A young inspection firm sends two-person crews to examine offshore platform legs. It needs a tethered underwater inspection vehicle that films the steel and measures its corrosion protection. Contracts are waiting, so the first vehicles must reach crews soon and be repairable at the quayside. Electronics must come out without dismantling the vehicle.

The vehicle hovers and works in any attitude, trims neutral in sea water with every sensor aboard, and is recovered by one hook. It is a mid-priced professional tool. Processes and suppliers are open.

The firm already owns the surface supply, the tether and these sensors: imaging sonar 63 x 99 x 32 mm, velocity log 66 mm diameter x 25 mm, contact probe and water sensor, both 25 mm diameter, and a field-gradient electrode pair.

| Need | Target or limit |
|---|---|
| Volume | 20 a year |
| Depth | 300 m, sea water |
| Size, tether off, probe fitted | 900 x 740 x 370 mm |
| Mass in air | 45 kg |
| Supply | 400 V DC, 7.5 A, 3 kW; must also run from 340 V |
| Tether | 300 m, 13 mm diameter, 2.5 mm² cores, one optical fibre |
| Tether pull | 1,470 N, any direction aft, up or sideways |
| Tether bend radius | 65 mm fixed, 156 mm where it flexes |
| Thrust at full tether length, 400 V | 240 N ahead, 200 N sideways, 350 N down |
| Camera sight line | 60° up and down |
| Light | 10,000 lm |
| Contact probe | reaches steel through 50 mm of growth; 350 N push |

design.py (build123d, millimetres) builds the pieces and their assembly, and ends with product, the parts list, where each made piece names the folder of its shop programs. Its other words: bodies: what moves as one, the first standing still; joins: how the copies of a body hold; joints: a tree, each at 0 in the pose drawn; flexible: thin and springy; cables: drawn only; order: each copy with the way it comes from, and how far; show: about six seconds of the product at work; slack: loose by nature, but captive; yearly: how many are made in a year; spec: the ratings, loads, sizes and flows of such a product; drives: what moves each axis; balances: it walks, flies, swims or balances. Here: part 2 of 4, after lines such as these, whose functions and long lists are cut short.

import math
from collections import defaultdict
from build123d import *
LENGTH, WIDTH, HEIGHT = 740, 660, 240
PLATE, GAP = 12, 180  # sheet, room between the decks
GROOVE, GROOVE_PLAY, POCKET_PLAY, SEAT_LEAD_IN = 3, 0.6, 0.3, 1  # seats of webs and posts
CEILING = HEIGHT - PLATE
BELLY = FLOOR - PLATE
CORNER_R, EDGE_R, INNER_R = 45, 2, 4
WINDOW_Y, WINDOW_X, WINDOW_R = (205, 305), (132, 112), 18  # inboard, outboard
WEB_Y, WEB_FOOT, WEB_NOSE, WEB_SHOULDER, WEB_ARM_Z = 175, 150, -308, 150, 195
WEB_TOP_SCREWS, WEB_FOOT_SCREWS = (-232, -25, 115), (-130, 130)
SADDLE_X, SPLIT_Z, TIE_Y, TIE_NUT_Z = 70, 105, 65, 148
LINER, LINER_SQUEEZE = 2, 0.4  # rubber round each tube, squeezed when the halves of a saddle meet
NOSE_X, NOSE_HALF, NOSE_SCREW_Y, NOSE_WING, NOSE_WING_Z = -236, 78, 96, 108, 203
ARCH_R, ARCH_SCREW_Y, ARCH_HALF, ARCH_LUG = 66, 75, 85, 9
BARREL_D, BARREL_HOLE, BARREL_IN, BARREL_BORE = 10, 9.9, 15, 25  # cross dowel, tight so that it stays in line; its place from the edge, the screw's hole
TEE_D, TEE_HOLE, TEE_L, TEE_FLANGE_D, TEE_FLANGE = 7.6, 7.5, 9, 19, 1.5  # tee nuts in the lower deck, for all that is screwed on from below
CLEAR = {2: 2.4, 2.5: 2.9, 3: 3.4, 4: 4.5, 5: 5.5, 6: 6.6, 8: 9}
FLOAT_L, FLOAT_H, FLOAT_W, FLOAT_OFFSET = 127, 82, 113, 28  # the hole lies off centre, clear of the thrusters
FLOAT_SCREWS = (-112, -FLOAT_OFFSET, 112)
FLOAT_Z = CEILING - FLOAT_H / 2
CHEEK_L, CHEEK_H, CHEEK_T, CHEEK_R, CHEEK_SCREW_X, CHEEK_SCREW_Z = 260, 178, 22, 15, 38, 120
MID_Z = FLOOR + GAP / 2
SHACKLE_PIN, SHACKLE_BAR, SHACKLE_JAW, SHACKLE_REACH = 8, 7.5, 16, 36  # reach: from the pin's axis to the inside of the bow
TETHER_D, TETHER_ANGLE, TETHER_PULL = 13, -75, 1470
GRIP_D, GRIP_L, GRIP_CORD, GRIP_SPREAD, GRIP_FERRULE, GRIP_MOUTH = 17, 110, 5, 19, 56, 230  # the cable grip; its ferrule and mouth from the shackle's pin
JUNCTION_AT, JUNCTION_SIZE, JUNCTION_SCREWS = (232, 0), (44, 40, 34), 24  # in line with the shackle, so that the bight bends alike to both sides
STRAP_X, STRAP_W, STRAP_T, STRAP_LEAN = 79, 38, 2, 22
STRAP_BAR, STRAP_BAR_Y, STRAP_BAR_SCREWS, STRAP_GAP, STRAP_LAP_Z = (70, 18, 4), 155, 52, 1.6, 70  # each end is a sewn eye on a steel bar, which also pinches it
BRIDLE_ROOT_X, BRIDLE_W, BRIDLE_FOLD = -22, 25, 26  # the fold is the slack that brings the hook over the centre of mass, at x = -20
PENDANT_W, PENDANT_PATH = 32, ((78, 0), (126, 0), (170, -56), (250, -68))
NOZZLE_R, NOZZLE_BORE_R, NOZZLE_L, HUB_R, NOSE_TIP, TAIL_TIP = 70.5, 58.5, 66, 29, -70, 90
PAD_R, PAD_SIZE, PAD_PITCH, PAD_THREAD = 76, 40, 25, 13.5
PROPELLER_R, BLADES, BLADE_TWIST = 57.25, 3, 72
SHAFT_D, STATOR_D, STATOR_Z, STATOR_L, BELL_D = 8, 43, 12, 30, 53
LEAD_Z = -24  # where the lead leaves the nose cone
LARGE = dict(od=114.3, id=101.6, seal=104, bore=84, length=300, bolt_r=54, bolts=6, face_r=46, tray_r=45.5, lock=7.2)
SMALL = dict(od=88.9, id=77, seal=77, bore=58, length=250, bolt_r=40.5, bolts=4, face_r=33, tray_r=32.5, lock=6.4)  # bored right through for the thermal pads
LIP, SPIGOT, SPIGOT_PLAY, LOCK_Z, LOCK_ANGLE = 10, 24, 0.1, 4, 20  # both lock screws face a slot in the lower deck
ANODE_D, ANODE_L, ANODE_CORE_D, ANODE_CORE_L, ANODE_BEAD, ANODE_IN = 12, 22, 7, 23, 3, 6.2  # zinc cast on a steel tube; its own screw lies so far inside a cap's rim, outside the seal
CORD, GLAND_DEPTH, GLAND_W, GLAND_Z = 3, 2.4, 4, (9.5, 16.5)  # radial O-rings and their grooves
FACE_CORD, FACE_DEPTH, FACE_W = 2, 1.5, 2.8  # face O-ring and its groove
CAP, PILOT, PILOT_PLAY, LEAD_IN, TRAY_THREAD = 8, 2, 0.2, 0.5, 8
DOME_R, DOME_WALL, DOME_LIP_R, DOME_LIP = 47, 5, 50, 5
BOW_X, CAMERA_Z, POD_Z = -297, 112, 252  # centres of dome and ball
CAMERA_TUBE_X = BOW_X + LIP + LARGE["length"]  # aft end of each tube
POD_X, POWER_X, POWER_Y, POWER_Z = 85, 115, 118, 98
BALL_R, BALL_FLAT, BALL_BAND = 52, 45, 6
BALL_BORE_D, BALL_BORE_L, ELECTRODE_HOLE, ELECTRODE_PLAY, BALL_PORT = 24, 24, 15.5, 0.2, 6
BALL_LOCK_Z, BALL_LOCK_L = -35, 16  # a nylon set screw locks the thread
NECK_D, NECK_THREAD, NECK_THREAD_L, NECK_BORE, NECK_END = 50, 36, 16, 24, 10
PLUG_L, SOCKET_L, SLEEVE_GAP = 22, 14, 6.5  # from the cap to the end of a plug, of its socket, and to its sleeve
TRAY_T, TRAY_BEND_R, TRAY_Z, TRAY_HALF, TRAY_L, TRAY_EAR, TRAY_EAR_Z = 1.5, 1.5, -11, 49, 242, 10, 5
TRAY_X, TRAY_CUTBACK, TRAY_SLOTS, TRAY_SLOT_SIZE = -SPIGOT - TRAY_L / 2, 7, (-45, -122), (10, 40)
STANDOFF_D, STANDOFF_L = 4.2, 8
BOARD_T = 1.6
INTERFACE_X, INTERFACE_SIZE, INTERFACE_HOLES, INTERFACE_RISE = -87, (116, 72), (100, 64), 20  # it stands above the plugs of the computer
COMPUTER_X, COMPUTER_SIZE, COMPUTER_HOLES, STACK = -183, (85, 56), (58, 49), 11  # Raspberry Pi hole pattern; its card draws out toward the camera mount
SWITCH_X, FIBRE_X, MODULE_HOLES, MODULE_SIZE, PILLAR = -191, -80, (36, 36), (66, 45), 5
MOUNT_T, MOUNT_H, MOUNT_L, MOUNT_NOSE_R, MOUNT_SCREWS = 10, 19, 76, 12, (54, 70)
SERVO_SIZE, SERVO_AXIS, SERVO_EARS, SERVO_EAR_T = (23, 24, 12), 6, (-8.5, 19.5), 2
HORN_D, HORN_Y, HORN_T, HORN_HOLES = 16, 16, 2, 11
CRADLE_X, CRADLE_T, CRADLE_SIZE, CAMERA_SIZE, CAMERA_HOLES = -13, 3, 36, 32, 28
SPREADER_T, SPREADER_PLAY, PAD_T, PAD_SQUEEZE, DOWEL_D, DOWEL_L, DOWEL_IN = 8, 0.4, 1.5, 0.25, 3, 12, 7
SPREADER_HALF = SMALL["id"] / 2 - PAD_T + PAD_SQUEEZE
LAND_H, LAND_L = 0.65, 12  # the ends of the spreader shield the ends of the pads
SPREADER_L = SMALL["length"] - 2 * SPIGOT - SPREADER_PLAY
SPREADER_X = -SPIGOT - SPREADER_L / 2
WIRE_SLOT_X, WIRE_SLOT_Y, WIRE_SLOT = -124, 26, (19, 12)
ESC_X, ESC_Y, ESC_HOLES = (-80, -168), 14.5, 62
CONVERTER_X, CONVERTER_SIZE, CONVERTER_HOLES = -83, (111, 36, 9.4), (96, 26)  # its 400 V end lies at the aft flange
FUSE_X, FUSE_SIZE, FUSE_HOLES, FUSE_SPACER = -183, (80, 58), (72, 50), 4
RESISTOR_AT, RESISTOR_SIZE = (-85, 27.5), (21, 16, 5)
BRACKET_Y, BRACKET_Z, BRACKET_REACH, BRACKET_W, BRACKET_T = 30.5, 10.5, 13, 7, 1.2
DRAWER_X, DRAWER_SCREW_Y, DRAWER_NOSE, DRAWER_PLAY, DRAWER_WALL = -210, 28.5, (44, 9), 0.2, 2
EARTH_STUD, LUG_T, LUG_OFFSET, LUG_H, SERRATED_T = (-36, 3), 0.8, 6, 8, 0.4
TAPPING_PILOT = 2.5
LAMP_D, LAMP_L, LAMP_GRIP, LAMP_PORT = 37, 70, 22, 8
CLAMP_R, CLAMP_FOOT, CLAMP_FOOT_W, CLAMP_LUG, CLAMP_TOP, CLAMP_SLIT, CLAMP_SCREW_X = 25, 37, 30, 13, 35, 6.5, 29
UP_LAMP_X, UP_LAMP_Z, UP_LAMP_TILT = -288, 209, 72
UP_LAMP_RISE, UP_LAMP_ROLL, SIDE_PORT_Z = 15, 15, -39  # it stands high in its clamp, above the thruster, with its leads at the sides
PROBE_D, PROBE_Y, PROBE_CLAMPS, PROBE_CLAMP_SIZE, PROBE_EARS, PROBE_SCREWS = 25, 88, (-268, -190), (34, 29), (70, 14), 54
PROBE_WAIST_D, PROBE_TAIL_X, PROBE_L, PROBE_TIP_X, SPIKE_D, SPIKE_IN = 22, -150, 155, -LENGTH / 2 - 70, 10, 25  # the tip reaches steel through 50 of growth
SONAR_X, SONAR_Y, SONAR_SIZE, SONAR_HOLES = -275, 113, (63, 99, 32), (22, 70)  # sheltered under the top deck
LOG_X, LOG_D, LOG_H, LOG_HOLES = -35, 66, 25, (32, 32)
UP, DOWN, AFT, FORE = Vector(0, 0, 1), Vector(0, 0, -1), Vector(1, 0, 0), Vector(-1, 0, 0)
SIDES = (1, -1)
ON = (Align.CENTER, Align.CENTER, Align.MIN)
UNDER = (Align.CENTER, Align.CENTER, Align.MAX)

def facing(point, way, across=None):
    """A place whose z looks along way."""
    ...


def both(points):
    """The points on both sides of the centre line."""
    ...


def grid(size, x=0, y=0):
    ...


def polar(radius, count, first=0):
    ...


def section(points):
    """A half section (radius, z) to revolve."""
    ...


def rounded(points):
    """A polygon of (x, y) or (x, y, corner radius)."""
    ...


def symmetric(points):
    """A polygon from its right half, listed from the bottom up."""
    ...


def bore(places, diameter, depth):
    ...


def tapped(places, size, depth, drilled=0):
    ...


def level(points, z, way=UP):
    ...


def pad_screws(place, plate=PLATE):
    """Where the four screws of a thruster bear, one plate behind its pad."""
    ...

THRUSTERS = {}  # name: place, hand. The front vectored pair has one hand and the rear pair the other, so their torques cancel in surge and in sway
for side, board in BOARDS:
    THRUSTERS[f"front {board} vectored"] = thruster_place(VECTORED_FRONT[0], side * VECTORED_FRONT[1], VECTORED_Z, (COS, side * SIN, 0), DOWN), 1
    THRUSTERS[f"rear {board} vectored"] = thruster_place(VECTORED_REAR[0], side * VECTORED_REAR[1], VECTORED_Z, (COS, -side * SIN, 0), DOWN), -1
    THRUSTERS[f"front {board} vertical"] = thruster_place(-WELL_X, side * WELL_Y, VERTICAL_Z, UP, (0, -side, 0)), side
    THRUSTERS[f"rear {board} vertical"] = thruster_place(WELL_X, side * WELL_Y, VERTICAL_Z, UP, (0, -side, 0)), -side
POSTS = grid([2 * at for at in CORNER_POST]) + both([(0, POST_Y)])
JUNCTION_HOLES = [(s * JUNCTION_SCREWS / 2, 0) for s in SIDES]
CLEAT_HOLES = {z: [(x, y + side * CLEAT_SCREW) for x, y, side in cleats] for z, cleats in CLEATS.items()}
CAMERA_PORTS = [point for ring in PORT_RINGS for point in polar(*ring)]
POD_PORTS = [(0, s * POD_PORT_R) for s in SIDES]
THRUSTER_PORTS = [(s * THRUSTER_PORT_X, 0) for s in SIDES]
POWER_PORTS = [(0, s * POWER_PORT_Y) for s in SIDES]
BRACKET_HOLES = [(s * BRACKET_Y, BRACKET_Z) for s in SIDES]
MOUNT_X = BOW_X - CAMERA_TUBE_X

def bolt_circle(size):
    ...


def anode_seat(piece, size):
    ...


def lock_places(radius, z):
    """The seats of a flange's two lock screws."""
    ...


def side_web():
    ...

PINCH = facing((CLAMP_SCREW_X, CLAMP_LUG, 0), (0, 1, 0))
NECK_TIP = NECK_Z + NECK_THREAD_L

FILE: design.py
def make_camera_mount():
    """The tilt axis is y; the servo lies in the window."""
    long, _, high = SERVO_SIZE
    with BuildPart() as part:
        with BuildSketch(Plane.XZ):
            Circle(MOUNT_NOSE_R)
            Rectangle(2 * MOUNT_L, MOUNT_H, mode=Mode.INTERSECT)
            Rectangle(MOUNT_L, MOUNT_H, align=(Align.MIN, Align.CENTER))
            with Locations((long / 2 - SERVO_AXIS, 0)):
                Rectangle(long + 0.4, high + 0.4, mode=Mode.SUBTRACT)
            with Locations(*[(x, 0) for x in SERVO_EARS]):
                Circle(0.95, mode=Mode.SUBTRACT)
        extrude(amount=MOUNT_T / 2, both=True)
        bore(level([(x, 0) for x in MOUNT_SCREWS], -MOUNT_H / 2, DOWN), TAPPING_PILOT, 11)
    return part.part


def make_camera_cradle():
    arm_y, half = HORN_Y + HORN_T, CRADLE_SIZE / 2
    with BuildPart() as part:
        with BuildSketch(Plane.YZ.offset(CRADLE_X)):
            with Locations((CRADLE_T / 2, 0)):
                RectangleRounded(CRADLE_SIZE + CRADLE_T, CRADLE_SIZE, EDGE_R)
            Circle(half / 2, mode=Mode.SUBTRACT)
            with Locations(*grid((CAMERA_HOLES, CAMERA_HOLES))):
                Circle(CLEAR[2] / 2, mode=Mode.SUBTRACT)
        extrude(amount=-CRADLE_T)
        with BuildSketch(Plane.XZ.offset(-arm_y)):
            Circle(half / 2)
            Rectangle(-CRADLE_X, half, align=(Align.MAX, Align.CENTER))
            with Locations(*[(0, s * HORN_HOLES / 2) for s in SIDES]):
                Circle(CLEAR[2] / 2, mode=Mode.SUBTRACT)
            Circle(2.6, mode=Mode.SUBTRACT)
        extrude(amount=-CRADLE_T)
    return part.part


ESC_PLACES = both([(x, ESC_Y) for x in ESC_X])
BRACKET_FEET, DRAWER_FEET = both([(-SPIGOT - BRACKET_REACH, BRACKET_Y)]), both([(DRAWER_X, DRAWER_SCREW_Y)])


def spreader_holes():
    controllers = [(x + s * ESC_HOLES / 2, y) for x, y in ESC_PLACES for s in SIDES]
    holes = [*controllers, *grid(CONVERTER_HOLES, CONVERTER_X), *grid(FUSE_HOLES, FUSE_X), *BRACKET_FEET, *DRAWER_FEET, EARTH_STUD, RESISTOR_AT]
    return [(x - SPREADER_X, y) for x, y in holes]


def spreader_outline():
    end, land = SPREADER_L / 2, SPREADER_HALF + LAND_H
    edge = [(end, land), (end - LAND_L / 2, land), (end - LAND_L, SPREADER_HALF, LAND_L)]
    return symmetric([*[(x, -y, *radius) for x, y, *radius in reversed(edge)], *edge])


def make_heat_spreader():
    outline = spreader_outline()
    with BuildPart() as part:
        extrude(outline, SPREADER_T / 2, both=True)
        with BuildSketch():
            with Locations(*both([(WIRE_SLOT_X - SPREADER_X, WIRE_SLOT_Y)])):
                RectangleRounded(*WIRE_SLOT, INNER_R)
        extrude(amount=SPREADER_T, both=True, mode=Mode.SUBTRACT)
        tapped(level(spreader_holes(), SPREADER_T / 2), 3, SPREADER_T)
        seats = [facing((SPREADER_L / 2, s * SMALL["tray_r"], 0), AFT) for s in SIDES]
        bore(seats, DOWEL_D, DOWEL_IN + 1)
    return part.part


def bare_board(size, holes):
    with BuildPart() as part:
        with BuildSketch():
            RectangleRounded(*size, EDGE_R)
            with Locations(*grid(holes)):
                Circle(1.6, mode=Mode.SUBTRACT)
        extrude(amount=BOARD_T)
    return part.part


def make_interface_board():
    return bare_board(INTERFACE_SIZE, INTERFACE_HOLES)


def make_fuse_board():
    return bare_board(FUSE_SIZE, FUSE_HOLES)


# ================================================================ the bought thruster
BASE_Z, BASE_TOP, TUBE_TOP, BELL_TOP, HUB_TOP = -12, 9, 43, 47, 50
ARM = ((HUB_R - 1, BASE_Z + 1), (NOZZLE_BORE_R + 5, 4), (NOZZLE_BORE_R + 5, 14), (NOZZLE_BORE_R - 1, 14), (HUB_R - 1, BASE_TOP - 1))
BUSH_D, BUSH_L, BEARING_TUBE_D = 10, 8, 16
ARM_SCREW_Z, ARM_SCREW_HEAD, CONE_SEAM_Z, CONE_SCREW_Y, CONE_SCREW_Z, SEAM = 9, 7, -32, 21, -34, 0.6


def vanes(outline, thickness, count):
    with BuildPart() as part:
        with BuildSketch(Plane.XZ):
            Polygon(*outline, align=None)
        extrude(amount=thickness / 2, both=True)
    return [part.part.rotate(Axis.Z, 360 * k / count) for k in range(count)]


def ogive(base, shoulder, tip):
    with BuildSketch(Plane.XZ) as half:
        with BuildLine():
            Polyline((0, tip), (0, base), (HUB_R, base), (HUB_R, shoulder))
            TangentArc((HUB_R, shoulder), (0, tip), tangent=(0, tip - shoulder))
        make_face()
    return half.sketch


def make_thruster_nozzle():
    tail, struts = ogive(HUB_TOP + 1.5, HUB_TOP + 5, TAIL_TIP), vanes([(24, 54), (61, 54), (61, 62), (24, 66)], 3, 3)
    pockets = vanes([ARM[0], (ARM[1][0], -2), *ARM[2:]], 4, 4)
    with BuildPart() as part:
        with BuildSketch(Plane.XZ):
            with BuildLine():
                Polyline((NOZZLE_R, 4), (NOZZLE_R, 16), (NOZZLE_R - 4.5, 30), (NOZZLE_R - 6, NOZZLE_L), (NOZZLE_BORE_R + 3, NOZZLE_L), (NOZZLE_BORE_R, 52), (NOZZLE_BORE_R, 8))
                RadiusArc((NOZZLE_BORE_R, 8), (NOZZLE_R - 4, 0), -8)
                RadiusArc((NOZZLE_R - 4, 0), (NOZZLE_R, 4), -4)
            make_face()
        revolve(axis=Axis.Z)
        revolve(tail, Axis.Z)
        add(struts)
        with BuildSketch(facing((PAD_R, 0, NOZZLE_L / 2), AFT, UP)):
            RectangleRounded(PAD_SIZE, PAD_SIZE, 7)
        extrude(amount=NOZZLE_BORE_R + 0.5 - PAD_R)
        tapped([s * Pos(0, 0, -PLATE) for s in pad_screws(Pos())], 5, PAD_THREAD)
        add(pockets, mode=Mode.SUBTRACT)
        heads = [facing((NOZZLE_R * x, NOZZLE_R * y, ARM_SCREW_Z), (x, y, 0), UP) for x, y in polar(1, 4)]  # cross-head screws hold the four arms of the base
        bore(heads, ARM_SCREW_HEAD, SEAM)
        with Locations(*heads):
            Box(4, 1, 2.5, align=UNDER, mode=Mode.SUBTRACT)
            Box(1, 4, 2.5, align=UNDER, mode=Mode.SUBTRACT)
    return part.part


def make_thruster_base():
    arms = vanes(ARM, 4, 4)
    half = section([(10, BASE_Z), (HUB_R, BASE_Z), (HUB_R, BASE_TOP), (23, BASE_TOP), (23, 3), (10, 3), (10, STATOR_Z), (BEARING_TUBE_D / 2, STATOR_Z),
                    (BEARING_TUBE_D / 2, TUBE_TOP), (BUSH_D / 2, TUBE_TOP), (BUSH_D / 2, -2), (10, -2)])
    with BuildPart() as part:
        revolve(half, Axis.Z)
        add(arms)
    return part.part


def make_thruster_nose():
    """The cone, the ring behind it with the lead's gland, and the two screws that hold both."""
    half, seam = ogive(BASE_Z, CONE_SEAM_Z, NOSE_TIP), ring_of(2 * (HUB_R - SEAM), 2 * (HUB_R + SEAM), SEAM)
    screws = both([(0, CONE_SCREW_Y)])
    with BuildPart() as part:
        revolve(half, Axis.Z)
        with Locations((0, 0, CONE_SEAM_Z)):
            add(seam, mode=Mode.SUBTRACT)
        with Locations(facing((0, 0, LEAD_Z), AFT)):
            Cylinder(7, HUB_R + 3, align=ON)
        bore(level(screws, NOSE_TIP, DOWN), 7, CONE_SCREW_Z - NOSE_TIP)
        with BuildSketch(Plane.XY.offset(CONE_SCREW_Z)), Locations(*screws):
            Circle(2.75)
            RegularPolygon(1.25, 6, major_radius=False, mode=Mode.SUBTRACT)
        extrude(amount=-3)
    return part.part


def make_thruster_stator():
    with BuildPart() as part:
        with BuildSketch(Plane.XY.offset(STATOR_Z)):
            Circle(STATOR_D / 2)
            Circle(BEARING_TUBE_D / 2, mode=Mode.SUBTRACT)
            with PolarLocations(STATOR_D / 2, 12):
                Rectangle(14, 2, mode=Mode.SUBTRACT)
        extrude(amount=STATOR_L)
    return part.part


def make_thruster_bush():
    half = section([(SHAFT_D / 2 + 0.03, 1), (7.5, 1), (7.5, 0), (BUSH_D / 2, 0), (BUSH_D / 2, -BUSH_L), (SHAFT_D / 2 + 0.03, -BUSH_L)])
    with BuildPart() as part:
        revolve(half, Axis.Z)
    return part.part


def make_thruster_rotor():
    """Shaft, bell and fourteen magnets."""
    ring, under = BELL_D / 2 - 2, TUBE_TOP + 1.1
    half = section([(0, BASE_Z + 1), (SHAFT_D / 2, BASE_Z + 1), (SHAFT_D / 2, under), (ring, under), (ring, STATOR_Z - 1), (BELL_D / 2, STATOR_Z - 1), (BELL_D / 2, BELL_TOP), (0, BELL_TOP)])
    with BuildPart() as part:
        revolve(half, Axis.Z)
        with BuildSketch(Plane.XY.offset(STATOR_Z)):
            with PolarLocations(STATOR_D / 2 + 0.6, 14):
                Rectangle(2.8, 8, align=(Align.MIN, Align.CENTER))
        extrude(amount=STATOR_L)
    return part.part


def make_thruster_collar():
    return ring_of(SHAFT_D, 16, 7)


def propeller(hand):
    root, depth = 20, 24
    with BuildSketch(Plane.XY.offset(root)) as blade:
        with BuildLine():
            inner, outer = CenterArc((0, 0), HUB_R - 1, -7, 14), CenterArc((0, 0), PROPELLER_R, -4, 8)
            Line(inner @ 0, outer @ 0)
            Line(inner @ 1, outer @ 1)
        make_face()
    screw = Solid.extrude_linear_with_rotation(blade.sketch.face(), (0, 0, root), (0, 0, depth), hand * BLADE_TWIST)
    with BuildPart() as part:
        with Locations((0, 0, BASE_TOP + 1)):
            Cylinder(HUB_R, HUB_TOP - BASE_TOP - 1, align=ON)
        add([screw.rotate(Axis.Z, 360 * k / BLADES) for k in range(BLADES)])
        bore([Pos(0, 0, BELL_TOP)], BELL_D, BELL_TOP)
    return part.part


def make_right_propeller():
    return propeller(1)


def make_left_propeller():
    return propeller(-1)


# ================================================================ other bought parts
def ring_of(inside, outside, height):
    with BuildPart() as part:
        Cylinder(outside / 2, height, align=ON)
        Hole(inside / 2)
    return part.part


def turned(points):
    half = section(points)
    with BuildPart() as part:
        revolve(half, Axis.Z)
    return part.part


def make_screw(name):
    """ISO 4762 cap screw, ISO 7380 button head or a pan head tapping screw."""
    kind, size = name.split()
    d, length = map(float, size.lstrip("M").split("x"))
    if kind == "ISO4762":
        head, high = {2: 3.8, 2.5: 4.5, 3: 5.5, 4: 7, 6: 10}[d] / 2, d
        top = [(head, 0.9 * high), (head - 0.1 * high, high)]
    else:
        head, high = {2.2: (2.1, 1.83), 2.9: (2.75, 2.4), 3: (2.85, 1.65), 5: (4.75, 2.75), 6: (5.25, 3.3), 8: (7, 4.4)}[d]
        top = [(head, 0.15 * high), (0.9 * head, 0.45 * high), (0.7 * head, 0.78 * high), (0.5 * head, high)]
    tip = (0.3, 0.8 * d) if kind == "TAPPING" else (0.4 * d, 0.1 * d)
    half = section([(0, -length), (tip[0], -length), (d / 2, tip[1] - length), (d / 2, 0), (head, 0), *top, (0, high)])
    with BuildPart() as part:
        revolve(half, Axis.Z)
        with BuildSketch(Plane.XY.offset(high)):
            RegularPolygon((0.4 if kind == "ISO4762" else 0.32) * d, 6, major_radius=False)
        extrude(amount=-0.55 * high, mode=Mode.SUBTRACT)
    return part.part


def make_set_screw(size, length):
    """ISO 4026."""
    half = section([(0, -length), (size / 2 - LEAD_IN, -length), (size / 2, LEAD_IN - length), (size / 2, 0), (0, 0)])
    with BuildPart() as part:
        revolve(half, Axis.Z)
        with BuildSketch():
            RegularPolygon(size / 4, 6, major_radius=False)
        extrude(amount=-2.5, mode=Mode.SUBTRACT)
    return part.part


def make_anode_core():
    """A bead round its middle keys the zinc."""
    with BuildPart() as part:
        Cylinder(ANODE_CORE_D / 2, ANODE_CORE_L)
        Cylinder(ANODE_CORE_D / 2 + LEAD_IN, ANODE_BEAD)
        Hole(CLEAR[4] / 2)
    return part.part


def make_anode():
    with BuildPart() as part:
        Cylinder(ANODE_D / 2, ANODE_L)
        Cylinder(ANODE_CORE_D / 2 + LEAD_IN, ANODE_BEAD, mode=Mode.SUBTRACT)
        Hole(ANODE_CORE_D / 2)
    return part.part


def make_earth_lug():
    """A ring terminal with its barrel bent up."""
    with BuildPart() as part:
        with BuildSketch():
            Circle(3)
            Rectangle(LUG_OFFSET, 3, align=(Align.MIN, Align.CENTER))
            Circle(1.6, mode=Mode.SUBTRACT)
        extrude(amount=LUG_T)
        with Locations((LUG_OFFSET, 0)):
            Cylinder(1.8, LUG_H, align=ON)
    return part.part


def make_liner(size):
    """Its adhesive is 0.05 thick."""
    return ring_of(size["od"] + 0.1, size["od"] + 2 * LINER, PLATE)


def make_plug(thread, outside):
    """Moulded to its lead; the sleeve screws onto the socket."""
    inside, r = thread / 2, outside / 2
    return turned([(inside, SLEEVE_GAP), (r, SLEEVE_GAP), (r, PLUG_L - 3), (r - 2.5, PLUG_L), (0, PLUG_L), (0, SOCKET_L), (inside, SOCKET_L)])


def make_tee_nut():
    """Its prongs aren't drawn"""
    return turned([(3, -TEE_L), (TEE_D / 2, -TEE_L), (TEE_D / 2, 0), (TEE_FLANGE_D / 2, 0), (TEE_FLANGE_D / 2, TEE_FLANGE), (3, TEE_FLANGE)])


def make_chassis_bracket():
    """Its foot lies on z = 0 and reaches toward -x."""
    hole_z, half = BRACKET_Z - SPREADER_T / 2, BRACKET_W / 2
    toe, top = -BRACKET_REACH - half, hole_z + half
    angle = rounded([(0, 0, BRACKET_T), (0, top), (-BRACKET_T, top), (-BRACKET_T, BRACKET_T), (toe, BRACKET_T), (toe, 0)])
    with BuildPart() as part:
        extrude(Plane.XZ * angle, half, both=True)
        bore([Pos(-BRACKET_REACH, 0, BRACKET_T), facing((0, 0, hole_z), AFT)], CLEAR[3], BRACKET_T)
    return part.part


def make_drawer_plug():
    """Stands on the heat spreader, its shroud open toward -x."""
    wide, high = (side + 2 * DRAWER_PLAY for side in DRAWER_NOSE)
    axis_z = BRACKET_Z - SPREADER_T / 2
    with BuildPart() as part:
        with Locations((-4, 0, 0)):
            Box(16, wide + 2 * DRAWER_WALL, 2 * axis_z, align=ON)
        Box(8, 2 * DRAWER_SCREW_Y + 7, DRAWER_WALL, align=ON)
        with Locations((-12, 0, axis_z)):
            Box(2 * 7, wide, high, mode=Mode.SUBTRACT)
        bore(level(both([(0, DRAWER_SCREW_Y)]), DRAWER_WALL), CLEAR[3], DRAWER_WALL)
    return part.part


def make_drawer_socket():
    """Bridges the bore of the fore flange; its contacts float, and its nose points along z."""
    with BuildPart() as part:
        Box(2 * BRACKET_Y + 7, DRAWER_NOSE[1], DRAWER_WALL, align=ON)
        Box(*DRAWER_NOSE, 20)
        chamfer(part.edges().group_by(Axis.Z)[-1], 1)
        bore(level([(s * BRACKET_Y, 0) for s in SIDES], DRAWER_WALL), CLEAR[3], DRAWER_WALL)
    return part.part


def make_brake_resistor():
    """TO-247, with its hole at the origin."""
    with BuildPart() as part:
        with Locations((-5, 0, 0)):
            Box(*RESISTOR_SIZE, align=ON)
        Hole(CLEAR[3] / 2)
    return part.part


def make_dowel():
    r = DOWEL_D / 2
    return turned([(0, 0), (r - 0.3, 0), (r, 0.3), (r, DOWEL_L - 0.3), (r - 0.3, DOWEL_L), (0, DOWEL_L)])


def make_barrel_nut():
    with BuildPart() as part:
        Cylinder(BARREL_D / 2, PLATE)
        tapped([facing((0, BARREL_D / 2, 0), (0, 1, 0))], 6, BARREL_D)
        with Locations((0, 0, PLATE / 2)):
            Box(1.2, BARREL_D, 1.2, align=UNDER, mode=Mode.SUBTRACT)
    return part.part


def make_o_ring(inside, cord):
    """A radial ring is drawn as it sits, stretched on its spigot."""
    with BuildPart() as part:
        Torus((inside + (1 if cord == CORD else 0) + cord) / 2, cord / 2)
    return part.part


def make_bulkhead_part(thread, flats, body, length):
    """Vent, sensor or socket with a hexagon and its own O-ring; the thread points to -z."""
    with BuildPart() as part:
        with BuildSketch():
            RegularPolygon(flats / 2, 6, major_radius=False)
        extrude(amount=6)
        Cylinder(body / 2, length, align=ON)
        chamfer(part.edges().group_by(Axis.Z)[-1], 1)
        Cylinder(thread / 2, CAP + PILOT, align=UNDER)
    return part.part


def make_field_sensor():
    """A sealed rod with one electrode in its tip and one round its waist. The wiper rings that part them aren't drawn"""
    rod, waist_z = ELECTRODE_HOLE - ELECTRODE_PLAY, BALL_FLAT - NECK_THREAD_L
    blank, waist = make_bulkhead_part(10, 16, rod, waist_z + BALL_R - 0.5), ring_of(rod - 3, rod + 1, BALL_PORT + 2)
    with BuildPart() as part:
        add(blank)
        with Locations((0, 0, waist_z - BALL_PORT / 2 - 1)):
            add(waist, mode=Mode.SUBTRACT)
    return part.part


def make_dome():
    with BuildPart() as part:
        Sphere(DOME_R)
        split(bisect_by=Plane.XY)
        Cylinder(DOME_LIP_R, DOME_LIP, align=ON)
        Sphere(DOME_R - DOME_WALL, mode=Mode.SUBTRACT)
    return part.part


LAMP_GLAND_D, LAMP_GLAND_L = 10, 6
REAR_GLANDS = {s: facing((s * LAMP_PORT, 0, LAMP_GRIP - LAMP_L - LAMP_GLAND_L), DOWN) for s in SIDES}
SIDE_GLANDS = {s: facing((0, s * (LAMP_D / 2 + LAMP_GLAND_L), SIDE_PORT_Z), (0, s, 0)) for s in SIDES}


def make_lamp(glands):
    """Its beam goes along z."""
    front, back, r = LAMP_GRIP, LAMP_GRIP - LAMP_L, LAMP_D / 2
    half = section([(0, back), (r - 3, back), (r, back + 3), (r, front - 1), (r - 1, front), (13, front), (13, front - 4), (0, front - 4)])
    with BuildPart() as part:
        revolve(half, Axis.Z)
        with Locations(*glands.values()):
            Cylinder(LAMP_GLAND_D / 2, 2 * LAMP_GLAND_L, align=UNDER)
    return part.part


def make_lamp_lens():
    return turned([(0, LAMP_GRIP - 4), (13, LAMP_GRIP - 4), (13, LAMP_GRIP - 1), (7, LAMP_GRIP + 1), (0, LAMP_GRIP + 1.5)])


def make_sonar():
    with BuildPart() as part:
        Box(*SONAR_SIZE, align=UNDER)
        fillet(part.edges().filter_by(Axis.Z), 10)
        chamfer(part.edges().group_by(Axis.Z)[0], 3)
        tapped(level(grid(SONAR_HOLES), 0), 5, PAD_THREAD)
    return part.part


def make_velocity_log():
    with BuildPart() as part:
        Cylinder(LOG_D / 2, LOG_H, align=UNDER)
        chamfer(part.edges().group_by(Axis.Z)[0], 4)
        bore(level(polar(16, 4), -LOG_H, DOWN), 20, 1)
        tapped(level(grid(LOG_HOLES), 0), 5, PAD_THREAD)
    return part.part


def probe_barrel():
    """The tail and the two waists that the clamps grip."""
    r, waist, half = PROBE_D / 2, PROBE_WAIST_D / 2, (PLATE + GROOVE_PLAY) / 2
    seats = sorted(PROBE_TAIL_X - x for x in PROBE_CLAMPS)
    return [(0, 0), (6, 0), (r, 15), *[p for z in seats for p in ((r, z - half), (waist, z - half), (waist, z + half), (r, z + half))]]


def make_contact_probe():
    r, seat = SPIKE_D / 2, PROBE_L - SPIKE_IN
    return turned([*probe_barrel(), (PROBE_D / 2, PROBE_L - 15), (r + 3, PROBE_L), (r, PROBE_L), (r, seat), (0, seat)])


def make_probe_spike():
    tip, seat = PROBE_TAIL_X - PROBE_TIP_X, PROBE_L - SPIKE_IN
    return turned([(0, seat), (SPIKE_D / 2, seat), (SPIKE_D / 2, tip - 13), (0, tip)])


def make_water_sensor():
    return turned([*probe_barrel(), (PROBE_D / 2, 135), (8, 135), (8, 115), (0, 115)])


TETHER_SOCKET_D, TETHER_SOCKET_L, TETHER_PLUG_L = 24, 18, 50
TETHER_SOCKET = facing((JUNCTION_SIZE[0] / 2, 0, -JUNCTION_SIZE[2] / 2), AFT)


def make_tether_junction():
    """Hangs under the top deck: a socket for the tether aft, three leads forward. It carries no pull."""
    with BuildPart() as part:
        Box(*JUNCTION_SIZE, align=UNDER)
        fillet(part.edges().filter_by(Axis.Z), 3)
        with Locations(TETHER_SOCKET):
            Cylinder(TETHER_SOCKET_D / 2, TETHER_SOCKET_L, align=ON)
        tapped(level(JUNCTION_HOLES, 0), 5, PAD_THREAD)
    return part.part


def make_tether_plug():
    """A locking sleeve and a bend restrictor."""
    inside = TETHER_SOCKET_D / 2
    return turned([(inside, 3), (inside + 3, 3), (inside + 3, 28), (inside - 1, 30), (8.5, TETHER_PLUG_L), (0, TETHER_PLUG_L), (0, TETHER_SOCKET_L), (inside, TETHER_SOCKET_L)])


def bow(plane, bar, spread, ends, inside):
    """A round bar or cord bent to a U: its ends and the inside of its bend lie at these x."""
    half, way = spread / 2, math.copysign(1, inside - ends)
    crown = inside + way * bar / 2
    knee = crown - way * half
    with BuildPart() as part:
        with BuildLine(plane):
            Line((ends, half), (knee, half))
            ThreePointArc((knee, half), (crown, 0), (knee, -half))
            Line((knee, -half), (ends, -half))
        with BuildSketch(Plane(plane.from_local_coords((ends, half)), z_dir=AFT)):
            Circle(bar / 2)
        sweep()
    return part.part


SHACKLE_HALF, SHACKLE_SINK, KEEPER_D, KEEPER_X = SHACKLE_JAW / 2 + SHACKLE_PIN, 2, 4, 22


def make_shackle():
    """Its pin lies on z, and its bow points along x. A keeper bar holds it on the grip's eye while the pin is out."""
    body = bow(Plane.XZ, SHACKLE_BAR, SHACKLE_JAW + SHACKLE_PIN, 0, SHACKLE_REACH)
    with BuildPart() as part:
        add(body)
        with Locations((KEEPER_X, 0)):
            Cylinder(KEEPER_D / 2, SHACKLE_JAW + SHACKLE_PIN)
        with Locations(*[(0, 0, s * (SHACKLE_JAW + SHACKLE_PIN) / 2) for s in SIDES]):
            Cylinder(SHACKLE_PIN, SHACKLE_PIN, rotation=(0, 0, 180))
        with Locations(facing((0, 0, -SHACKLE_HALF), DOWN)):
            CounterSinkHole(SHACKLE_PIN / 2, SHACKLE_PIN / 2 + SHACKLE_SINK, counter_sink_angle=90)
    return part.part


def make_shackle_pin():
    """Countersunk, with a hexagon socket, so that nothing snags the tether."""
    r, length = SHACKLE_PIN / 2, 2 * SHACKLE_HALF
    half = section([(0, -length), (r - LEAD_IN, -length), (r, LEAD_IN - length), (r, -SHACKLE_SINK), (r + SHACKLE_SINK, 0), (0, 0)])
    with BuildPart() as part:
        revolve(half, Axis.Z)
        with BuildSketch():
            RegularPolygon(r / 2, 6, major_radius=False)
        extrude(amount=-r, mode=Mode.SUBTRACT)
    return part.part


def make_cable_grip():
    """A braided sleeve that tightens on the tether as it is pulled; its eye, closed by a ferrule, lies in the shackle. The braid is drawn smooth"""
    eye, braid = bow(Plane.XY, GRIP_CORD, GRIP_SPREAD, GRIP_MOUTH + GRIP_D, SHACKLE_REACH), ring_of(TETHER_D, GRIP_D, GRIP_L)
    with BuildPart() as part:
        add(eye)
        with BuildSketch(Plane.YZ.offset(GRIP_FERRULE)):
            SlotCenterToCenter(GRIP_SPREAD, GRIP_CORD + 3)
        extrude(amount=GRIP_CORD, both=True)
        with Locations(facing((GRIP_MOUTH, 0, 0), AFT, UP)):
            add(braid)
    return part.part


def ribbon(points, thickness=STRAP_T):
    """Webbing seen from its edge, along a middle line."""
    return Face(Wire.make_polygon(points, close=False).offset_2d(thickness / 2))


def make_strap():
    """Runs over the pod and down through the side windows; each end is folded back round a strap bar and sewn."""
    _, wide, thick = STRAP_BAR
    edge, t, bar_z = WINDOW_Y[0], STRAP_T, BELLY - STRAP_GAP - thick
    inboard, outboard = STRAP_BAR_Y - wide / 2, STRAP_BAR_Y + wide / 2
    tail = rounded([(inboard, BELLY), (inboard - t, BELLY, t / 2), (inboard - t, bar_z - t, t), (outboard + 1, bar_z - t), (outboard + 10, BELLY - 2 * t), (edge + 2 * t, BELLY - 2 * t, EDGE_R + 2 * t),
                    (edge + 2 * t, STRAP_LAP_Z), (edge + t / 2, STRAP_LAP_Z), (edge + t / 2, BELLY - t / 2, EDGE_R), (outboard + 10, BELLY - t / 2), (outboard, bar_z), (inboard, bar_z)])
    outer, inner = strap_side(t), strap_side(0)
    with BuildSketch(Plane.YZ) as band:
        add(outer)
        add(inner, mode=Mode.SUBTRACT)
        with Locations((0, BELLY)):
            Rectangle(2 * inboard, 4 * t, mode=Mode.SUBTRACT)
        add([tail, tail.rotate(Axis.Y, 180)])
    with BuildPart() as part:
        extrude(band.sketch, STRAP_W + STRAP_LEAN, both=True)
        with BuildSketch(Plane.XZ):
            middle = [(0, 0), (0, HEIGHT + 4), (STRAP_LEAN, POD_Z + ARCH_R + 4)]
            Polygon(*[(x + STRAP_W / 2, z) for x, z in middle], *[(x - STRAP_W / 2, z) for x, z in reversed(middle)], align=None)
        extrude(amount=WIDTH / 2, both=True, mode=Mode.INTERSECT)
    return part.part


def strap_side(out):
    """What a strap encloses, grown by out."""
    edge, radius = WINDOW_Y[0], ARCH_R + out
    slope = math.asin(ARCH_R / math.hypot(edge, POD_Z - HEIGHT)) + math.atan2(POD_Z - HEIGHT, edge)
    apex = POD_Z + radius / math.cos(slope)
    half = [(edge + out, BELLY - out, EDGE_R + out), (edge + out, apex - (edge + out) * math.tan(slope), EDGE_R + out)]
    return rounded([*half, (0, apex, radius), *[(-y, z, r) for y, z, r in reversed(half)]])

CROWN_Z, BRIDLE_TOP, ARCH_CLEAR_X = POD_Z + ARCH_R + STRAP_T, 3 * STRAP_T + 0.5, PLATE / 2 - SADDLE_X + STRAP_T


def make_bridle():
    """Joins the crowns of both straps, at z = 0. Its doubled tail lies aft, with the pendant sewn to it."""
    t, root, end = STRAP_T, BRIDLE_ROOT_X, PENDANT_PATH[1][0]
    turn, layers = root - 6, [-1.5 * t * k for k in (1, 2, 3)]
    legs = ribbon([(ARCH_CLEAR_X, layers[0]), (turn, layers[0]), (turn, layers[1]), (turn - BRIDLE_FOLD, layers[1]), (turn - BRIDLE_FOLD, layers[2]),
                   (root, layers[2]), (root, t / 2), (STRAP_X + STRAP_LEAN + STRAP_W / 2, t / 2)])
    tail = rounded([(root, t / 2), (root + 6, t / 2), (root + 6, BRIDLE_TOP - 2 * t), (end, BRIDLE_TOP - 2 * t), (end, BRIDLE_TOP), (root, BRIDLE_TOP, t)])
    with BuildPart() as part:
        with BuildSketch(Plane.XZ):
            add([legs, tail])
        extrude(amount=BRIDLE_W / 2, both=True)
    return part.part


def make_pendant():
    """The tail of the bridle, with a sewn eye."""
    with BuildPart() as part:
        with BuildSketch(Plane.XZ):
            Polygon(*PENDANT_PATH, *[(x, z + STRAP_T) for x, z in reversed(PENDANT_PATH)], align=None)
            with Locations((PENDANT_PATH[-1][0] - 8, PENDANT_PATH[-1][1] + 7)):
                SlotOverall(40, 14)
                SlotOverall(40 - 2 * STRAP_T, 14 - 2 * STRAP_T, mode=Mode.SUBTRACT)
        extrude(amount=PENDANT_W / 2, both=True)
    return part.part


def make_module(size, holes, screw, parts, shift=0, pillars=0):
    """A bought board: parts are (x, y, length, width, height); pillars are its own tapped spacers."""
    with BuildPart() as part:
        with Locations((shift, 0, pillars)):
            Box(*size, BOARD_T, align=ON)
        for x, y, *block in parts:
            with Locations((x, y, pillars + BOARD_T)):
                Box(*block, align=ON)
        if pillars:
            with Locations(*grid(holes)):
                Cylinder(3, pillars, align=ON)
        bore(level(grid(holes), pillars + BOARD_T), screw if pillars else screw + 0.25, pillars + BOARD_T)
    return part.part


def make_computer():
    sockets = [(43, -18, 21, 16, 13.5), (45, 1, 17, 13, 15), (45, 19, 17, 13, 15)]
    return make_module(COMPUTER_SIZE, COMPUTER_HOLES, 2.5, [*sockets, (0, 24.5, 50, 5, STACK), (-3, 3, 15, 15, 2.4), (13, 3, 10, 14, 1.2)], shift=10)


def make_autopilot():
    return make_module((65, 56), COMPUTER_HOLES, 2.5, [(0, -21, 42, 8, 9), (0, 2, 4, 4, 1), (10, 2, 3, 3, 1), (27, 0, 5, 30, 5), (-27, 0, 5, 30, 5)])


def make_network_switch():
    return make_module(MODULE_SIZE, MODULE_HOLES, 3, [(0, 0, 14, 14, 2), (28, 0, 6, 36, 5), (-28, 0, 6, 36, 5)], pillars=PILLAR)


def make_fibre_converter():
    return make_module(MODULE_SIZE, MODULE_HOLES, 3, [(10, 0, 46, 14, 9), (-26, 0, 12, 16, 12)], pillars=PILLAR)


def make_field_amplifier():
    return make_module(INTERFACE_SIZE, INTERFACE_HOLES, 3, [(-25, 0, 44, 46, 12), (22, 8, 16, 16, 3), (52, 0, 8, 36, 8), (-53, 0, 6, 16, 8)])


def make_speed_controller():
    with BuildPart() as part:
        Box(ESC_HOLES + 8, 26, 2, align=ON)
        Box(ESC_HOLES - 10, 26, 12, align=ON)
        bore(level([(s * ESC_HOLES / 2, 0) for s in SIDES], 2), CLEAR[3], 2)
    return part.part


def make_converter():
    with BuildPart() as part:
        Box(*CONVERTER_SIZE, align=ON)
        seats = level(grid(CONVERTER_HOLES), CONVERTER_SIZE[2])
        bore(seats, 7, CONVERTER_SIZE[2] - 2)
        bore(seats, CLEAR[3], CONVERTER_SIZE[2])
    return part.part


def make_thermal_pad():
    with BuildPart() as part:
        Box(SPREADER_L - 2 * LAND_L - 2, SPREADER_T - 1, PAD_T, align=ON)
    return part.part


SPACER_THREADS = {2.5: 6, 3: 8}


def make_spacer(size, flats, length):
    with BuildPart() as part:
        with BuildSketch():
            RegularPolygon(flats / 2, 6, major_radius=False)
        extrude(amount=length)
        Cylinder(size / 2, 6, align=UNDER)
        tapped([Pos(0, 0, length)], size, SPACER_THREADS[size])
    return part.part


def make_servo_case():
    long, wide, high = SERVO_SIZE
    with BuildPart() as part:
        with Locations((long / 2 - SERVO_AXIS, 0, 0)):
            Box(long, wide, high)
            with Locations((0, (MOUNT_T + SERVO_EAR_T) / 2, 0)):
                Box(long + 10, SERVO_EAR_T, high - 4)
        bore([facing((x, wide / 2, 0), (0, 1, 0)) for x in SERVO_EARS], 2.3, wide)
        bore([facing((0, wide / 2, 0), (0, 1, 0))], 4.9, 5)
    return part.part


def make_servo_output():
    with BuildPart() as part:
        with BuildSketch(Plane.XZ.offset(-HORN_Y)):
            SlotOverall(HORN_D, HORN_D / 2, rotation=90)
        extrude(amount=-HORN_T)
        with Locations(facing((0, HORN_Y, 0), (0, 1, 0))):
            Cylinder(2.4, HORN_T + 2, align=ON)
            Cylinder(2.4, HORN_Y - SERVO_SIZE[1] / 2 + 4.9, align=UNDER)
        tapped([facing((0, HORN_Y + HORN_T, s * HORN_HOLES / 2), (0, 1, 0)) for s in SIDES], 2, HORN_T)
    return part.part


def make_camera():
    with BuildPart() as part:
        Box(CAMERA_SIZE, CAMERA_SIZE, 7, align=ON)
        Cylinder(7, 18, align=ON)
        with Locations((0, 0, 17)):
            Cylinder(8.5, 5, align=ON)
        tapped(level(grid((CAMERA_HOLES, CAMERA_HOLES)), 7), 2, 7)
    return part.part


# ================================================================ where each copy goes, and in which order
SCREWS = {"Frame screw": "ISO7380 M6x30", "Mount screw": "ISO7380 M5x25", "Pad screw": "ISO7380 M5x20", "Strap screw": "ISO7380 M6x20", "Tether screw": "ISO7380 M8x30",
          "Belly screw": "ISO7380 M6x35", "Log screw": "ISO7380 M5x16",
          "Tie screw": "ISO4762 M6x120", "Skid screw": "ISO4762 M6x45", "Pinch screw": "ISO4762 M4x25", "Cap screw": "ISO4762 M3x16", "Anode screw": "ISO4762 M4x30", "Lock screw": "ISO7380 M3x12",
          "Board screw": "ISO4762 M3x8", "Earth screw": "ISO4762 M3x8", "Fuse board screw": "ISO4762 M3x12", "Resistor screw": "ISO4762 M3x12",
          "Autopilot screw": "ISO4762 M2.5x6", "Camera screw": "ISO4762 M2x8", "Horn screw": "ISO4762 M2x5", "Tapping screw": "TAPPING 2.9x9.5", "Servo screw": "TAPPING 2.2x6.5"}
O_RINGS = {"Large radial O-ring": (98, CORD), "Power radial O-ring": (71, CORD), "Large face O-ring": (90, FACE_CORD), "Power face O-ring": (64, FACE_CORD)}
WASHERS = {"Wide washer M5": (5.3, 15, 1.2), "Wide washer M6": (6.4, 18, 1.6), "Wide washer M8": (8.4, 24, 2), "Washer M6": (6.4, 12, 1.6)}  # ISO 7093, ISO 7089
PLACES = defaultdict(list)
JOINS, MOVING, OPEN_SOCKETS = [], {}, defaultdict(list)


def at(piece, *places):
    """Notes copies of a piece and gives their names."""
    first = len(PLACES[piece])
    PLACES[piece] += places
    return [f"{piece}-{first + k + 1}" for k in range(len(places))]


def way_of(place, way=UP):
    return (place * Pos(way)).position - place.position


def put(copies, way=None, travel=0):
    return [{"put": copies, **({"from": [round(v, 4) for v in way], "travel": travel} if way else {})}]


def fit(piece, places, travel=40):
    """Steps that bring each copy in along its own z."""
    alike = defaultdict(list)
    for place in places:
        alike[tuple(round(v, 4) + 0 for v in way_of(place))] += at(piece, place)
    return [step for way, copies in alike.items() for step in put(copies, way, travel)]


def on_washers(screw, places, travel=40, kind="Wide washer"):
    """Screws that bear on polyethylene."""
    washer = f"{kind} {SCREWS[screw].split()[1][:2]}"
    return fit(washer, places, 15) + fit(screw, [place * Pos(0, 0, WASHERS[washer][2]) for place in places], travel)


def group(name, steps, way, travel):
    return [{"group": name, "steps": steps}, *put([f"@{name}"], way, travel)]


def join(copies, other, how):
    JOINS.extend([copy, other, how] for copy in copies)
    return copies


NOSES, LAMP_GLANDS = {}, {}


def thruster(name, turn=0):
    """The base goes into the nozzle in any of four positions; turn brings its lead to the side."""
    place, hand = THRUSTERS[name]
    base = NOSES[name] = place * Rot(Z=turn)
    fixed = [*at("Thruster nozzle", place), *at("Thruster base", base), *at("Thruster nose", base), *at("Thruster stator", base),
             *at("Thruster bush", place * Pos(0, 0, TUBE_TOP), place * facing((0, 0, -2), DOWN))]
    turning = [*at("Thruster rotor", place), *at("Thruster collar", place * Pos(0, 0, -10.1)), *at("Right propeller" if hand > 0 else "Left propeller", place)]
    MOVING[name] = dict(copies=turning, motor=[fixed[3], turning[0]])
    return put(fixed + turning, way_of(place, FORE), 200)


def lamp(name, foot, out, beam, lugs, roll=0):
    """A lamp in its clamp, which swivels on one screw through a plate. One that is rolled has its glands at the sides."""
    out, beam, lugs = Vector(out), Vector(beam), Vector(lugs)
    middle = Vector(foot) + out * CLAMP_FOOT
    ring, place = facing(middle, lugs.cross(out), lugs), facing(middle, beam, out.cross(beam))
    if roll:
        place *= Pos(0, 0, UP_LAMP_RISE) * Rot(Z=roll)
    LAMP_GLANDS[name] = {s: place * gland for s, gland in (SIDE_GLANDS if roll else REAR_GLANDS).items()}
    clamp, unit = at("Lamp clamp", ring), at("Upward lamp" if roll else "Lamp", place) + at("Lamp lens", place)
    join(unit[:1], clamp[0], "clamp")
    steps = put(clamp) + put(unit, -beam, 70) + fit("Pinch screw", [ring * PINCH])
    return group(f"{name} lamp", steps, out, 100) + on_washers("Mount screw", [facing(Vector(foot) - out * PLATE, -out)])


def anodes(places):
    """Each has a screw of its own, which clamps only the steel core, so it keeps its contact as the zinc wastes."""
    steps = fit("Anode washer", places, 10)
    for place in places:
        core = place * Pos(0, 0, SERRATED_T + ANODE_CORE_L / 2)
        steps += put(at("Anode core", core) + at("Anode", core), way_of(place), 10)
    return steps + fit("Anode screw", [place * Pos(0, 0, SERRATED_T + ANODE_CORE_L) for place in places], 35)


def tube_ends(origin, size, up=1):
    """The places of the aft and the fore flange; their y points up, or down on a tube that lies the other way round."""
    return origin * facing((0, 0, 0), AFT, (0, up, 0)), origin * facing((-size["length"], 0, 0), FORE, (0, -up, 0))


def on_teeth(places):
    """Serrated washers bite through the anodising, so that tube, flanges and caps are one conductor: steps, and where the screws then bear."""
    return fit("Serrated washer", places, 10), [place * Pos(0, 0, SERRATED_T) for place in places]


def housing(name, origin, size, saddles, inside, aft_end, fore_end, up=1):
    """One pressure tube. What it holds is built and wired in the open, on the closed aft flange; the tube slides over it, and the closed fore flange goes in last.
    The pod is turned end for end, so its two ends change places here."""
    kind, way = "Large" if size is LARGE else "Power", way_of(origin, FORE)
    aft, fore = tube_ends(origin, size, up)

    def closed_flange(end, cover):
        face, rings = end * Pos(0, 0, LIP), at(f"{kind} radial O-ring", *[end * Pos(0, 0, -z - GLAND_W / 2) for z in GLAND_Z])
        steps = put(at(f"{kind} flange", end)) + [{"put": rings, "in_place": "opened"}] + fit(f"{kind} face O-ring", [face * Pos(0, 0, -FACE_DEPTH / 2)], 10) + cover(face)
        washers, seats = on_teeth([face * Pos(x, y, CAP) for x, y in bolt_circle(size)])
        return steps + washers + fit("Cap screw", seats, 20)

    def lock(end):
        washers, seats = on_teeth([end * place for place in lock_places(size["od"] / 2, -LOCK_Z)])
        return washers + fit("Lock screw", seats, 15)

    steps = closed_flange(aft, aft_end) + inside()
    shell = at(f"{kind} tube", aft)
    liners = at(f"{kind} liner", *[facing((x - PLATE / 2, origin.position.Y, origin.position.Z), AFT) for x in saddles])
    steps += put(shell, way, size["length"] + 50) + lock(aft) + [{"put": join(liners, shell[0], "glue"), "in_place": "wound"}]
    return group(name, steps + group(f"{name} fore end", closed_flange(fore, fore_end), way, 80) + lock(fore), UP, 250)


def cap_with_anode(piece, size, face):
    return fit(piece, [face]) + anodes([face * seat for seat in level(anode_seat(piece, size), CAP)])


def in_ports(piece, face, points):
    return fit(piece, [face * Pos(x, y, CAP) for x, y in points], 20)


def sockets(kind, face, points):
    OPEN_SOCKETS[kind] += [face * Pos(x, y, CAP) for x, y in points]
    return in_ports(f"{kind} socket", face, points)


def plugs(travel=25):
    """A plug on each socket that is still open."""
    return [step for kind in list(OPEN_SOCKETS) for step in fit(f"{kind} plug", OPEN_SOCKETS.pop(kind), travel)]


def tray(origin):
    """Steps, the tray's copy, and the place of its floor, with x as from the end of the tube whose flange carries it."""
    middle, way = origin * Pos(TRAY_X, 0, 0), way_of(origin, FORE)
    plate, floor = at("Tray", middle), middle * Pos(-TRAY_X, 0, TRAY_Z)
    ear = [(TRAY_X + end * (TRAY_L / 2 - TRAY_T), s * LARGE["tray_r"], 0) for end in SIDES for s in SIDES]
    steps = put(plate, way, 30) + fit("Board screw", [origin * facing(p, FORE) for p in ear[:2]], 12)
    steps += put(at("Tray ring", origin * facing((TRAY_X - TRAY_L / 2, 0, 0), AFT, (0, 1, 0))), way, 20)
    steps += fit("Tapping screw", [origin * facing(p, AFT) for p in ear[2:]], 12)
    posts = at("Board standoff", *[floor * Pos(x, y) for x, y in grid(INTERFACE_HOLES, INTERFACE_X)])
    return steps + put(join(posts, plate[0], "press"), DOWN, 12), plate[0], floor


def on_standoffs(floor, piece, rise=0):
    top = floor * Pos(INTERFACE_X, 0, STANDOFF_L + rise)
    pillars = fit("Board pillar", [top * Pos(x, y, -rise) for x, y in grid(INTERFACE_HOLES)], 12) if rise else []
    return pillars + fit(piece, [top]) + fit("Board screw", [top * Pos(x, y, BOARD_T) for x, y in grid(INTERFACE_HOLES)], 12)


CAMERA_TUBE = Pos(CAMERA_TUBE_X, 0, CAMERA_Z)
POD = Pos(POD_X - LARGE["length"], 0, POD_Z) * Rot(Z=180)  # turned end for end, so that its drawer slides out forward
POWER_TUBES = {side: Pos(POWER_X, side * POWER_Y, POWER_Z) for side in SIDES}
TILT, JUNCTION = Pos(BOW_X, 0, CAMERA_Z), Pos(*JUNCTION_AT, CEILING)


def camera_tube_inside():
    steps, plate, floor = tray(CAMERA_TUBE)
    pattern = grid(COMPUTER_HOLES, COMPUTER_X)
    steps += put(join(at("Computer standoff", *[floor * Pos(x, y) for x, y in pattern]), plate, "press"), DOWN, 12)
    for piece, x in (("Network switch", SWITCH_X), ("Fibre converter", FIBRE_X)):
        steps += fit(piece, [floor * facing((x, 0, 0), DOWN, AFT)]) + fit("Board screw", [floor * Pos(*p, TRAY_T) for p in grid(MODULE_HOLES, x)], 12)
    steps += put(at("Camera mount", TILT), FORE, 90) + fit("Tapping screw", [floor * facing((MOUNT_X + x, 0, 0), DOWN) for x in MOUNT_SCREWS], 12)
    output = at("Servo output", TILT)
    steps += put(at("Servo case", TILT) + output, (0, 1, 0), 30)
    steps += fit("Servo screw", [TILT * facing((x, MOUNT_T / 2 + SERVO_EAR_T, 0), (0, 1, 0)) for x in SERVO_EARS], 8)
    head = put(at("Camera cradle", TILT)) + fit("Camera", [TILT * facing((CRADLE_X - CRADLE_T, 0, 0), FORE, (0, 1, 0))])
    head += fit("Camera screw", [TILT * facing((CRADLE_X, y, z), AFT) for y, z in grid((CAMERA_HOLES, CAMERA_HOLES))], 10)
    horn = fit("Horn screw", [TILT * facing((0, HORN_Y + HORN_T + CRADLE_T, s * HORN_HOLES / 2), (0, 1, 0)) for s in SIDES], 10)
    MOVING["camera"] = dict(copies=output + [copy for step in head + horn for copy in step["put"]], motor=["Servo case-1", output[0]])
    steps += group("camera head", head, (0, 1, 0), 50) + horn
    low, high = STANDOFF_L, STANDOFF_L + BOARD_T + STACK
    steps += fit("Computer", [floor * Pos(COMPUTER_X, 0, low)]) + fit("Stack spacer", [floor * Pos(*p, low + BOARD_T) for p in pattern], 12)
    steps += fit("Autopilot", [floor * Pos(COMPUTER_X, 0, high)]) + fit("Autopilot screw", [floor * Pos(*p, high + BOARD_T) for p in pattern], 10)
    return steps + on_standoffs(floor, "Interface board", INTERFACE_RISE)


def earth_stud(place):
    """The lug's barrel stands toward the place's x."""
    washer, lug = on_teeth([place])
    return washer + fit("Earth lug", lug, 10) + fit("Earth screw", [lug[0] * Pos(0, 0, LUG_T)], 12)


def power_tube_inside(side):
    """The chassis stands on two dowels and two brackets, so it comes out with the aft flange; the leads of the fore cap part at a blind-mate connector."""
    origin = POWER_TUBES[side]
    top, under = origin * Pos(0, 0, SPREADER_T / 2), origin * facing((0, 0, -SPREADER_T / 2), DOWN, AFT)
    spreader = at("Heat spreader", origin * Pos(SPREADER_X, 0, 0))
    dowels = at("Dowel", *[origin * facing((-SPIGOT - DOWEL_IN, s * SMALL["tray_r"], 0), AFT) for s in SIDES])
    steps = put(spreader) + put(join(dowels, spreader[0], "press"), AFT, 15)
    steps += fit("Speed controller", [top * Pos(x, y) for x, y in ESC_PLACES])
    steps += fit("Board screw", [top * Pos(x + s * ESC_HOLES / 2, y, 2) for x, y in ESC_PLACES for s in SIDES], 15)
    steps += fit("Drawer plug", [top * Pos(DRAWER_X, 0)]) + fit("Board screw", [top * Pos(*p, DRAWER_WALL) for p in DRAWER_FEET], 20)
    steps += fit("Converter", [under * Pos(CONVERTER_X, 0)]) + fit("Board screw", [under * Pos(*p, 2) for p in grid(CONVERTER_HOLES, CONVERTER_X)], 20)
    resistor = under * Pos(RESISTOR_AT[0], -RESISTOR_AT[1])
    steps += fit("Brake resistor", [resistor]) + fit("Resistor screw", [resistor * Pos(0, 0, RESISTOR_SIZE[2])], 15)
    steps += fit("Board spacer", [under * Pos(*p) for p in grid(FUSE_HOLES, FUSE_X)]) + fit("Fuse board", [under * Pos(FUSE_X, 0, FUSE_SPACER)])
    steps += fit("Fuse board screw", [under * Pos(*p, FUSE_SPACER + BOARD_T) for p in grid(FUSE_HOLES, FUSE_X)], 15)
    for s in SIDES:
        pad = fit("Thermal pad", [origin * facing((SPREADER_X, s * SPREADER_HALF, 0), (0, s, 0), AFT)], 10)
        steps += pad
        join(pad[0]["put"], spreader[0], "glue")
    steps += earth_stud(top * facing((*EARTH_STUD, 0), UP, (0, 1, 0)))
    on_flange = earth_stud(origin * facing((-SPIGOT, 0, SMALL["tray_r"]), FORE, (0, 1, 0)))
    on_flange += put(at("Chassis bracket", *[top * Pos(-SPIGOT, y) for y, _ in BRACKET_HOLES]), FORE, 20)
    on_flange += fit("Board screw", [origin * facing((-SPIGOT - BRACKET_T, y, z), FORE) for y, z in BRACKET_HOLES], 12)
    return on_flange + group(f"power chassis {side:+}", steps, FORE, 30) + fit("Board screw", [top * Pos(*p, BRACKET_T) for p in BRACKET_FEET], 12)


def camera_tube():
    def aft_end(face):
        steps = cap_with_anode("Connector cap", LARGE, face) + sockets("Lead", face, CAMERA_PORTS[2:8] + CAMERA_PORTS[10:11]) + sockets("Fibre", face, CAMERA_PORTS[9:10])
        return steps + in_ports("Vent plug", face, CAMERA_PORTS[:1]) + in_ports("Depth sensor", face, CAMERA_PORTS[11:]) + in_ports("Auxiliary socket", face, [CAMERA_PORTS[1], CAMERA_PORTS[8]])

    return housing("camera tube", CAMERA_TUBE, LARGE, (NOSE_X, -SADDLE_X), camera_tube_inside, aft_end, lambda face: fit("Dome", [face], 60) + fit("Dome ring", [face], 60))


def power_tube(side):
    upper, lower = POWER_PORTS[:1], POWER_PORTS[1:]

    def aft_end(face):
        return cap_with_anode("Power cap", SMALL, face) + sockets("Thruster", face, THRUSTER_PORTS) + sockets("Lead", face, upper) + sockets("Supply", face, lower)

    def fore_end(face):
        inner = face * facing((0, 0, -LIP - SPIGOT), DOWN, AFT)
        steps = cap_with_anode("Power cap", SMALL, face) + sockets("Thruster", face, THRUSTER_PORTS) + in_ports("Vent plug", face, upper) + sockets("Lead", face, lower)
        return steps + fit("Drawer socket", [inner * Pos(0, -BRACKET_Z)], 20) + fit("Board screw", [inner * Pos(x, -y, DRAWER_WALL) for x, y in BRACKET_HOLES], 12)

    return housing(f"power tube {side:+}", POWER_TUBES[side], SMALL, (-SADDLE_X, SADDLE_X), lambda: power_tube_inside(side), aft_end, fore_end)


def sensor_pod():
    def inside():
        steps, _, floor = tray(POD)
        return steps + on_standoffs(floor, "Field amplifier")

    def aft_end(face):
        return cap_with_anode("Pod cap", LARGE, face) + sockets("Lead", face, POD_PORTS[:1]) + in_ports("Vent plug", face, POD_PORTS[1:])

    def fore_end(face):
        return fit("Nose cap", [face]) + fit("Field sensor", [face * Pos(0, 0, NECK_TIP)], 20)

    steps = housing("sensor pod", POD, LARGE, (-SADDLE_X, SADDLE_X), inside, fore_end, aft_end, up=-1)
    ball = facing((BOW_X, 0, POD_Z), FORE, (0, 1, 0))
    steps[0]["steps"] += fit("Ball", [ball], 120) + fit("Set screw", [ball * facing((0, NECK_THREAD / 2 + BALL_LOCK_L, BALL_LOCK_Z), (0, 1, 0))], 25)
    return steps


def with_barrels(piece, place, plate):
    """An upright plate and its barrel nuts."""
    copy, nuts = at(piece, place), fit("Barrel nut", [place * Pos(x, y) for x, y in plate["barrels"]], 15)
    join(nuts[0]["put"], copy[0], "press")
    return put(copy) + nuts


def across(x):
    return facing((x, 0, 0), AFT, (0, 1, 0))


def side_frame(side, board):
    """A side web with its two vertical thrusters, its floats and its lamp."""
    out, inner, outer = Vector(0, side, 0), side * (WEB_Y - PLATE / 2), side * (WEB_Y + PLATE / 2)
    steps = with_barrels("Side web", facing((0, side * WEB_Y, 0), (0, -1, 0), AFT), side_web())
    tilt = math.radians(UP_LAMP_TILT)
    steps += lamp(f"{board} upward", (UP_LAMP_X, outer, UP_LAMP_Z), out, (-math.cos(tilt), 0, math.sin(tilt)), (-math.sin(tilt), 0, -math.cos(tilt)), -side * UP_LAMP_ROLL)
    for name in (f"front {board} vertical", f"rear {board} vertical"):
        steps += thruster(name) + on_washers("Mount screw", pad_screws(THRUSTERS[name][0]))
    seats = [facing((x, inner, FLOAT_Z), out, way) for x, way in zip(FLOAT_SCREWS, (FORE, AFT, AFT))]
    fore, middle, aft = (seat * Pos(FLOAT_OFFSET, 0) for seat in seats)
    steps += put(at("End float", fore, aft) + at("Middle float", middle), -out, 20) + put(at("Float sleeve", *seats), -out, FLOAT_W + 5)
    steps += on_washers("Frame screw", [facing((x, outer, FLOAT_Z), out) for x in FLOAT_SCREWS])
    steps += put(at("Cheek float", facing((0, outer, MID_Z), -out, (side, 0, 0))), out, 30)
    steps += put(at("Cheek sleeve", *[facing((s * CHEEK_SCREW_X, outer, CHEEK_SCREW_Z), -out) for s in SIDES]), out, 30)
    steps += on_washers("Frame screw", [facing((s * CHEEK_SCREW_X, inner, CHEEK_SCREW_Z), -out) for s in SIDES])
    return group(f"{board} side", steps, UP, 250) + on_washers("Frame screw", level([(x, side * WEB_Y) for x in WEB_FOOT_SCREWS], BELLY, DOWN))
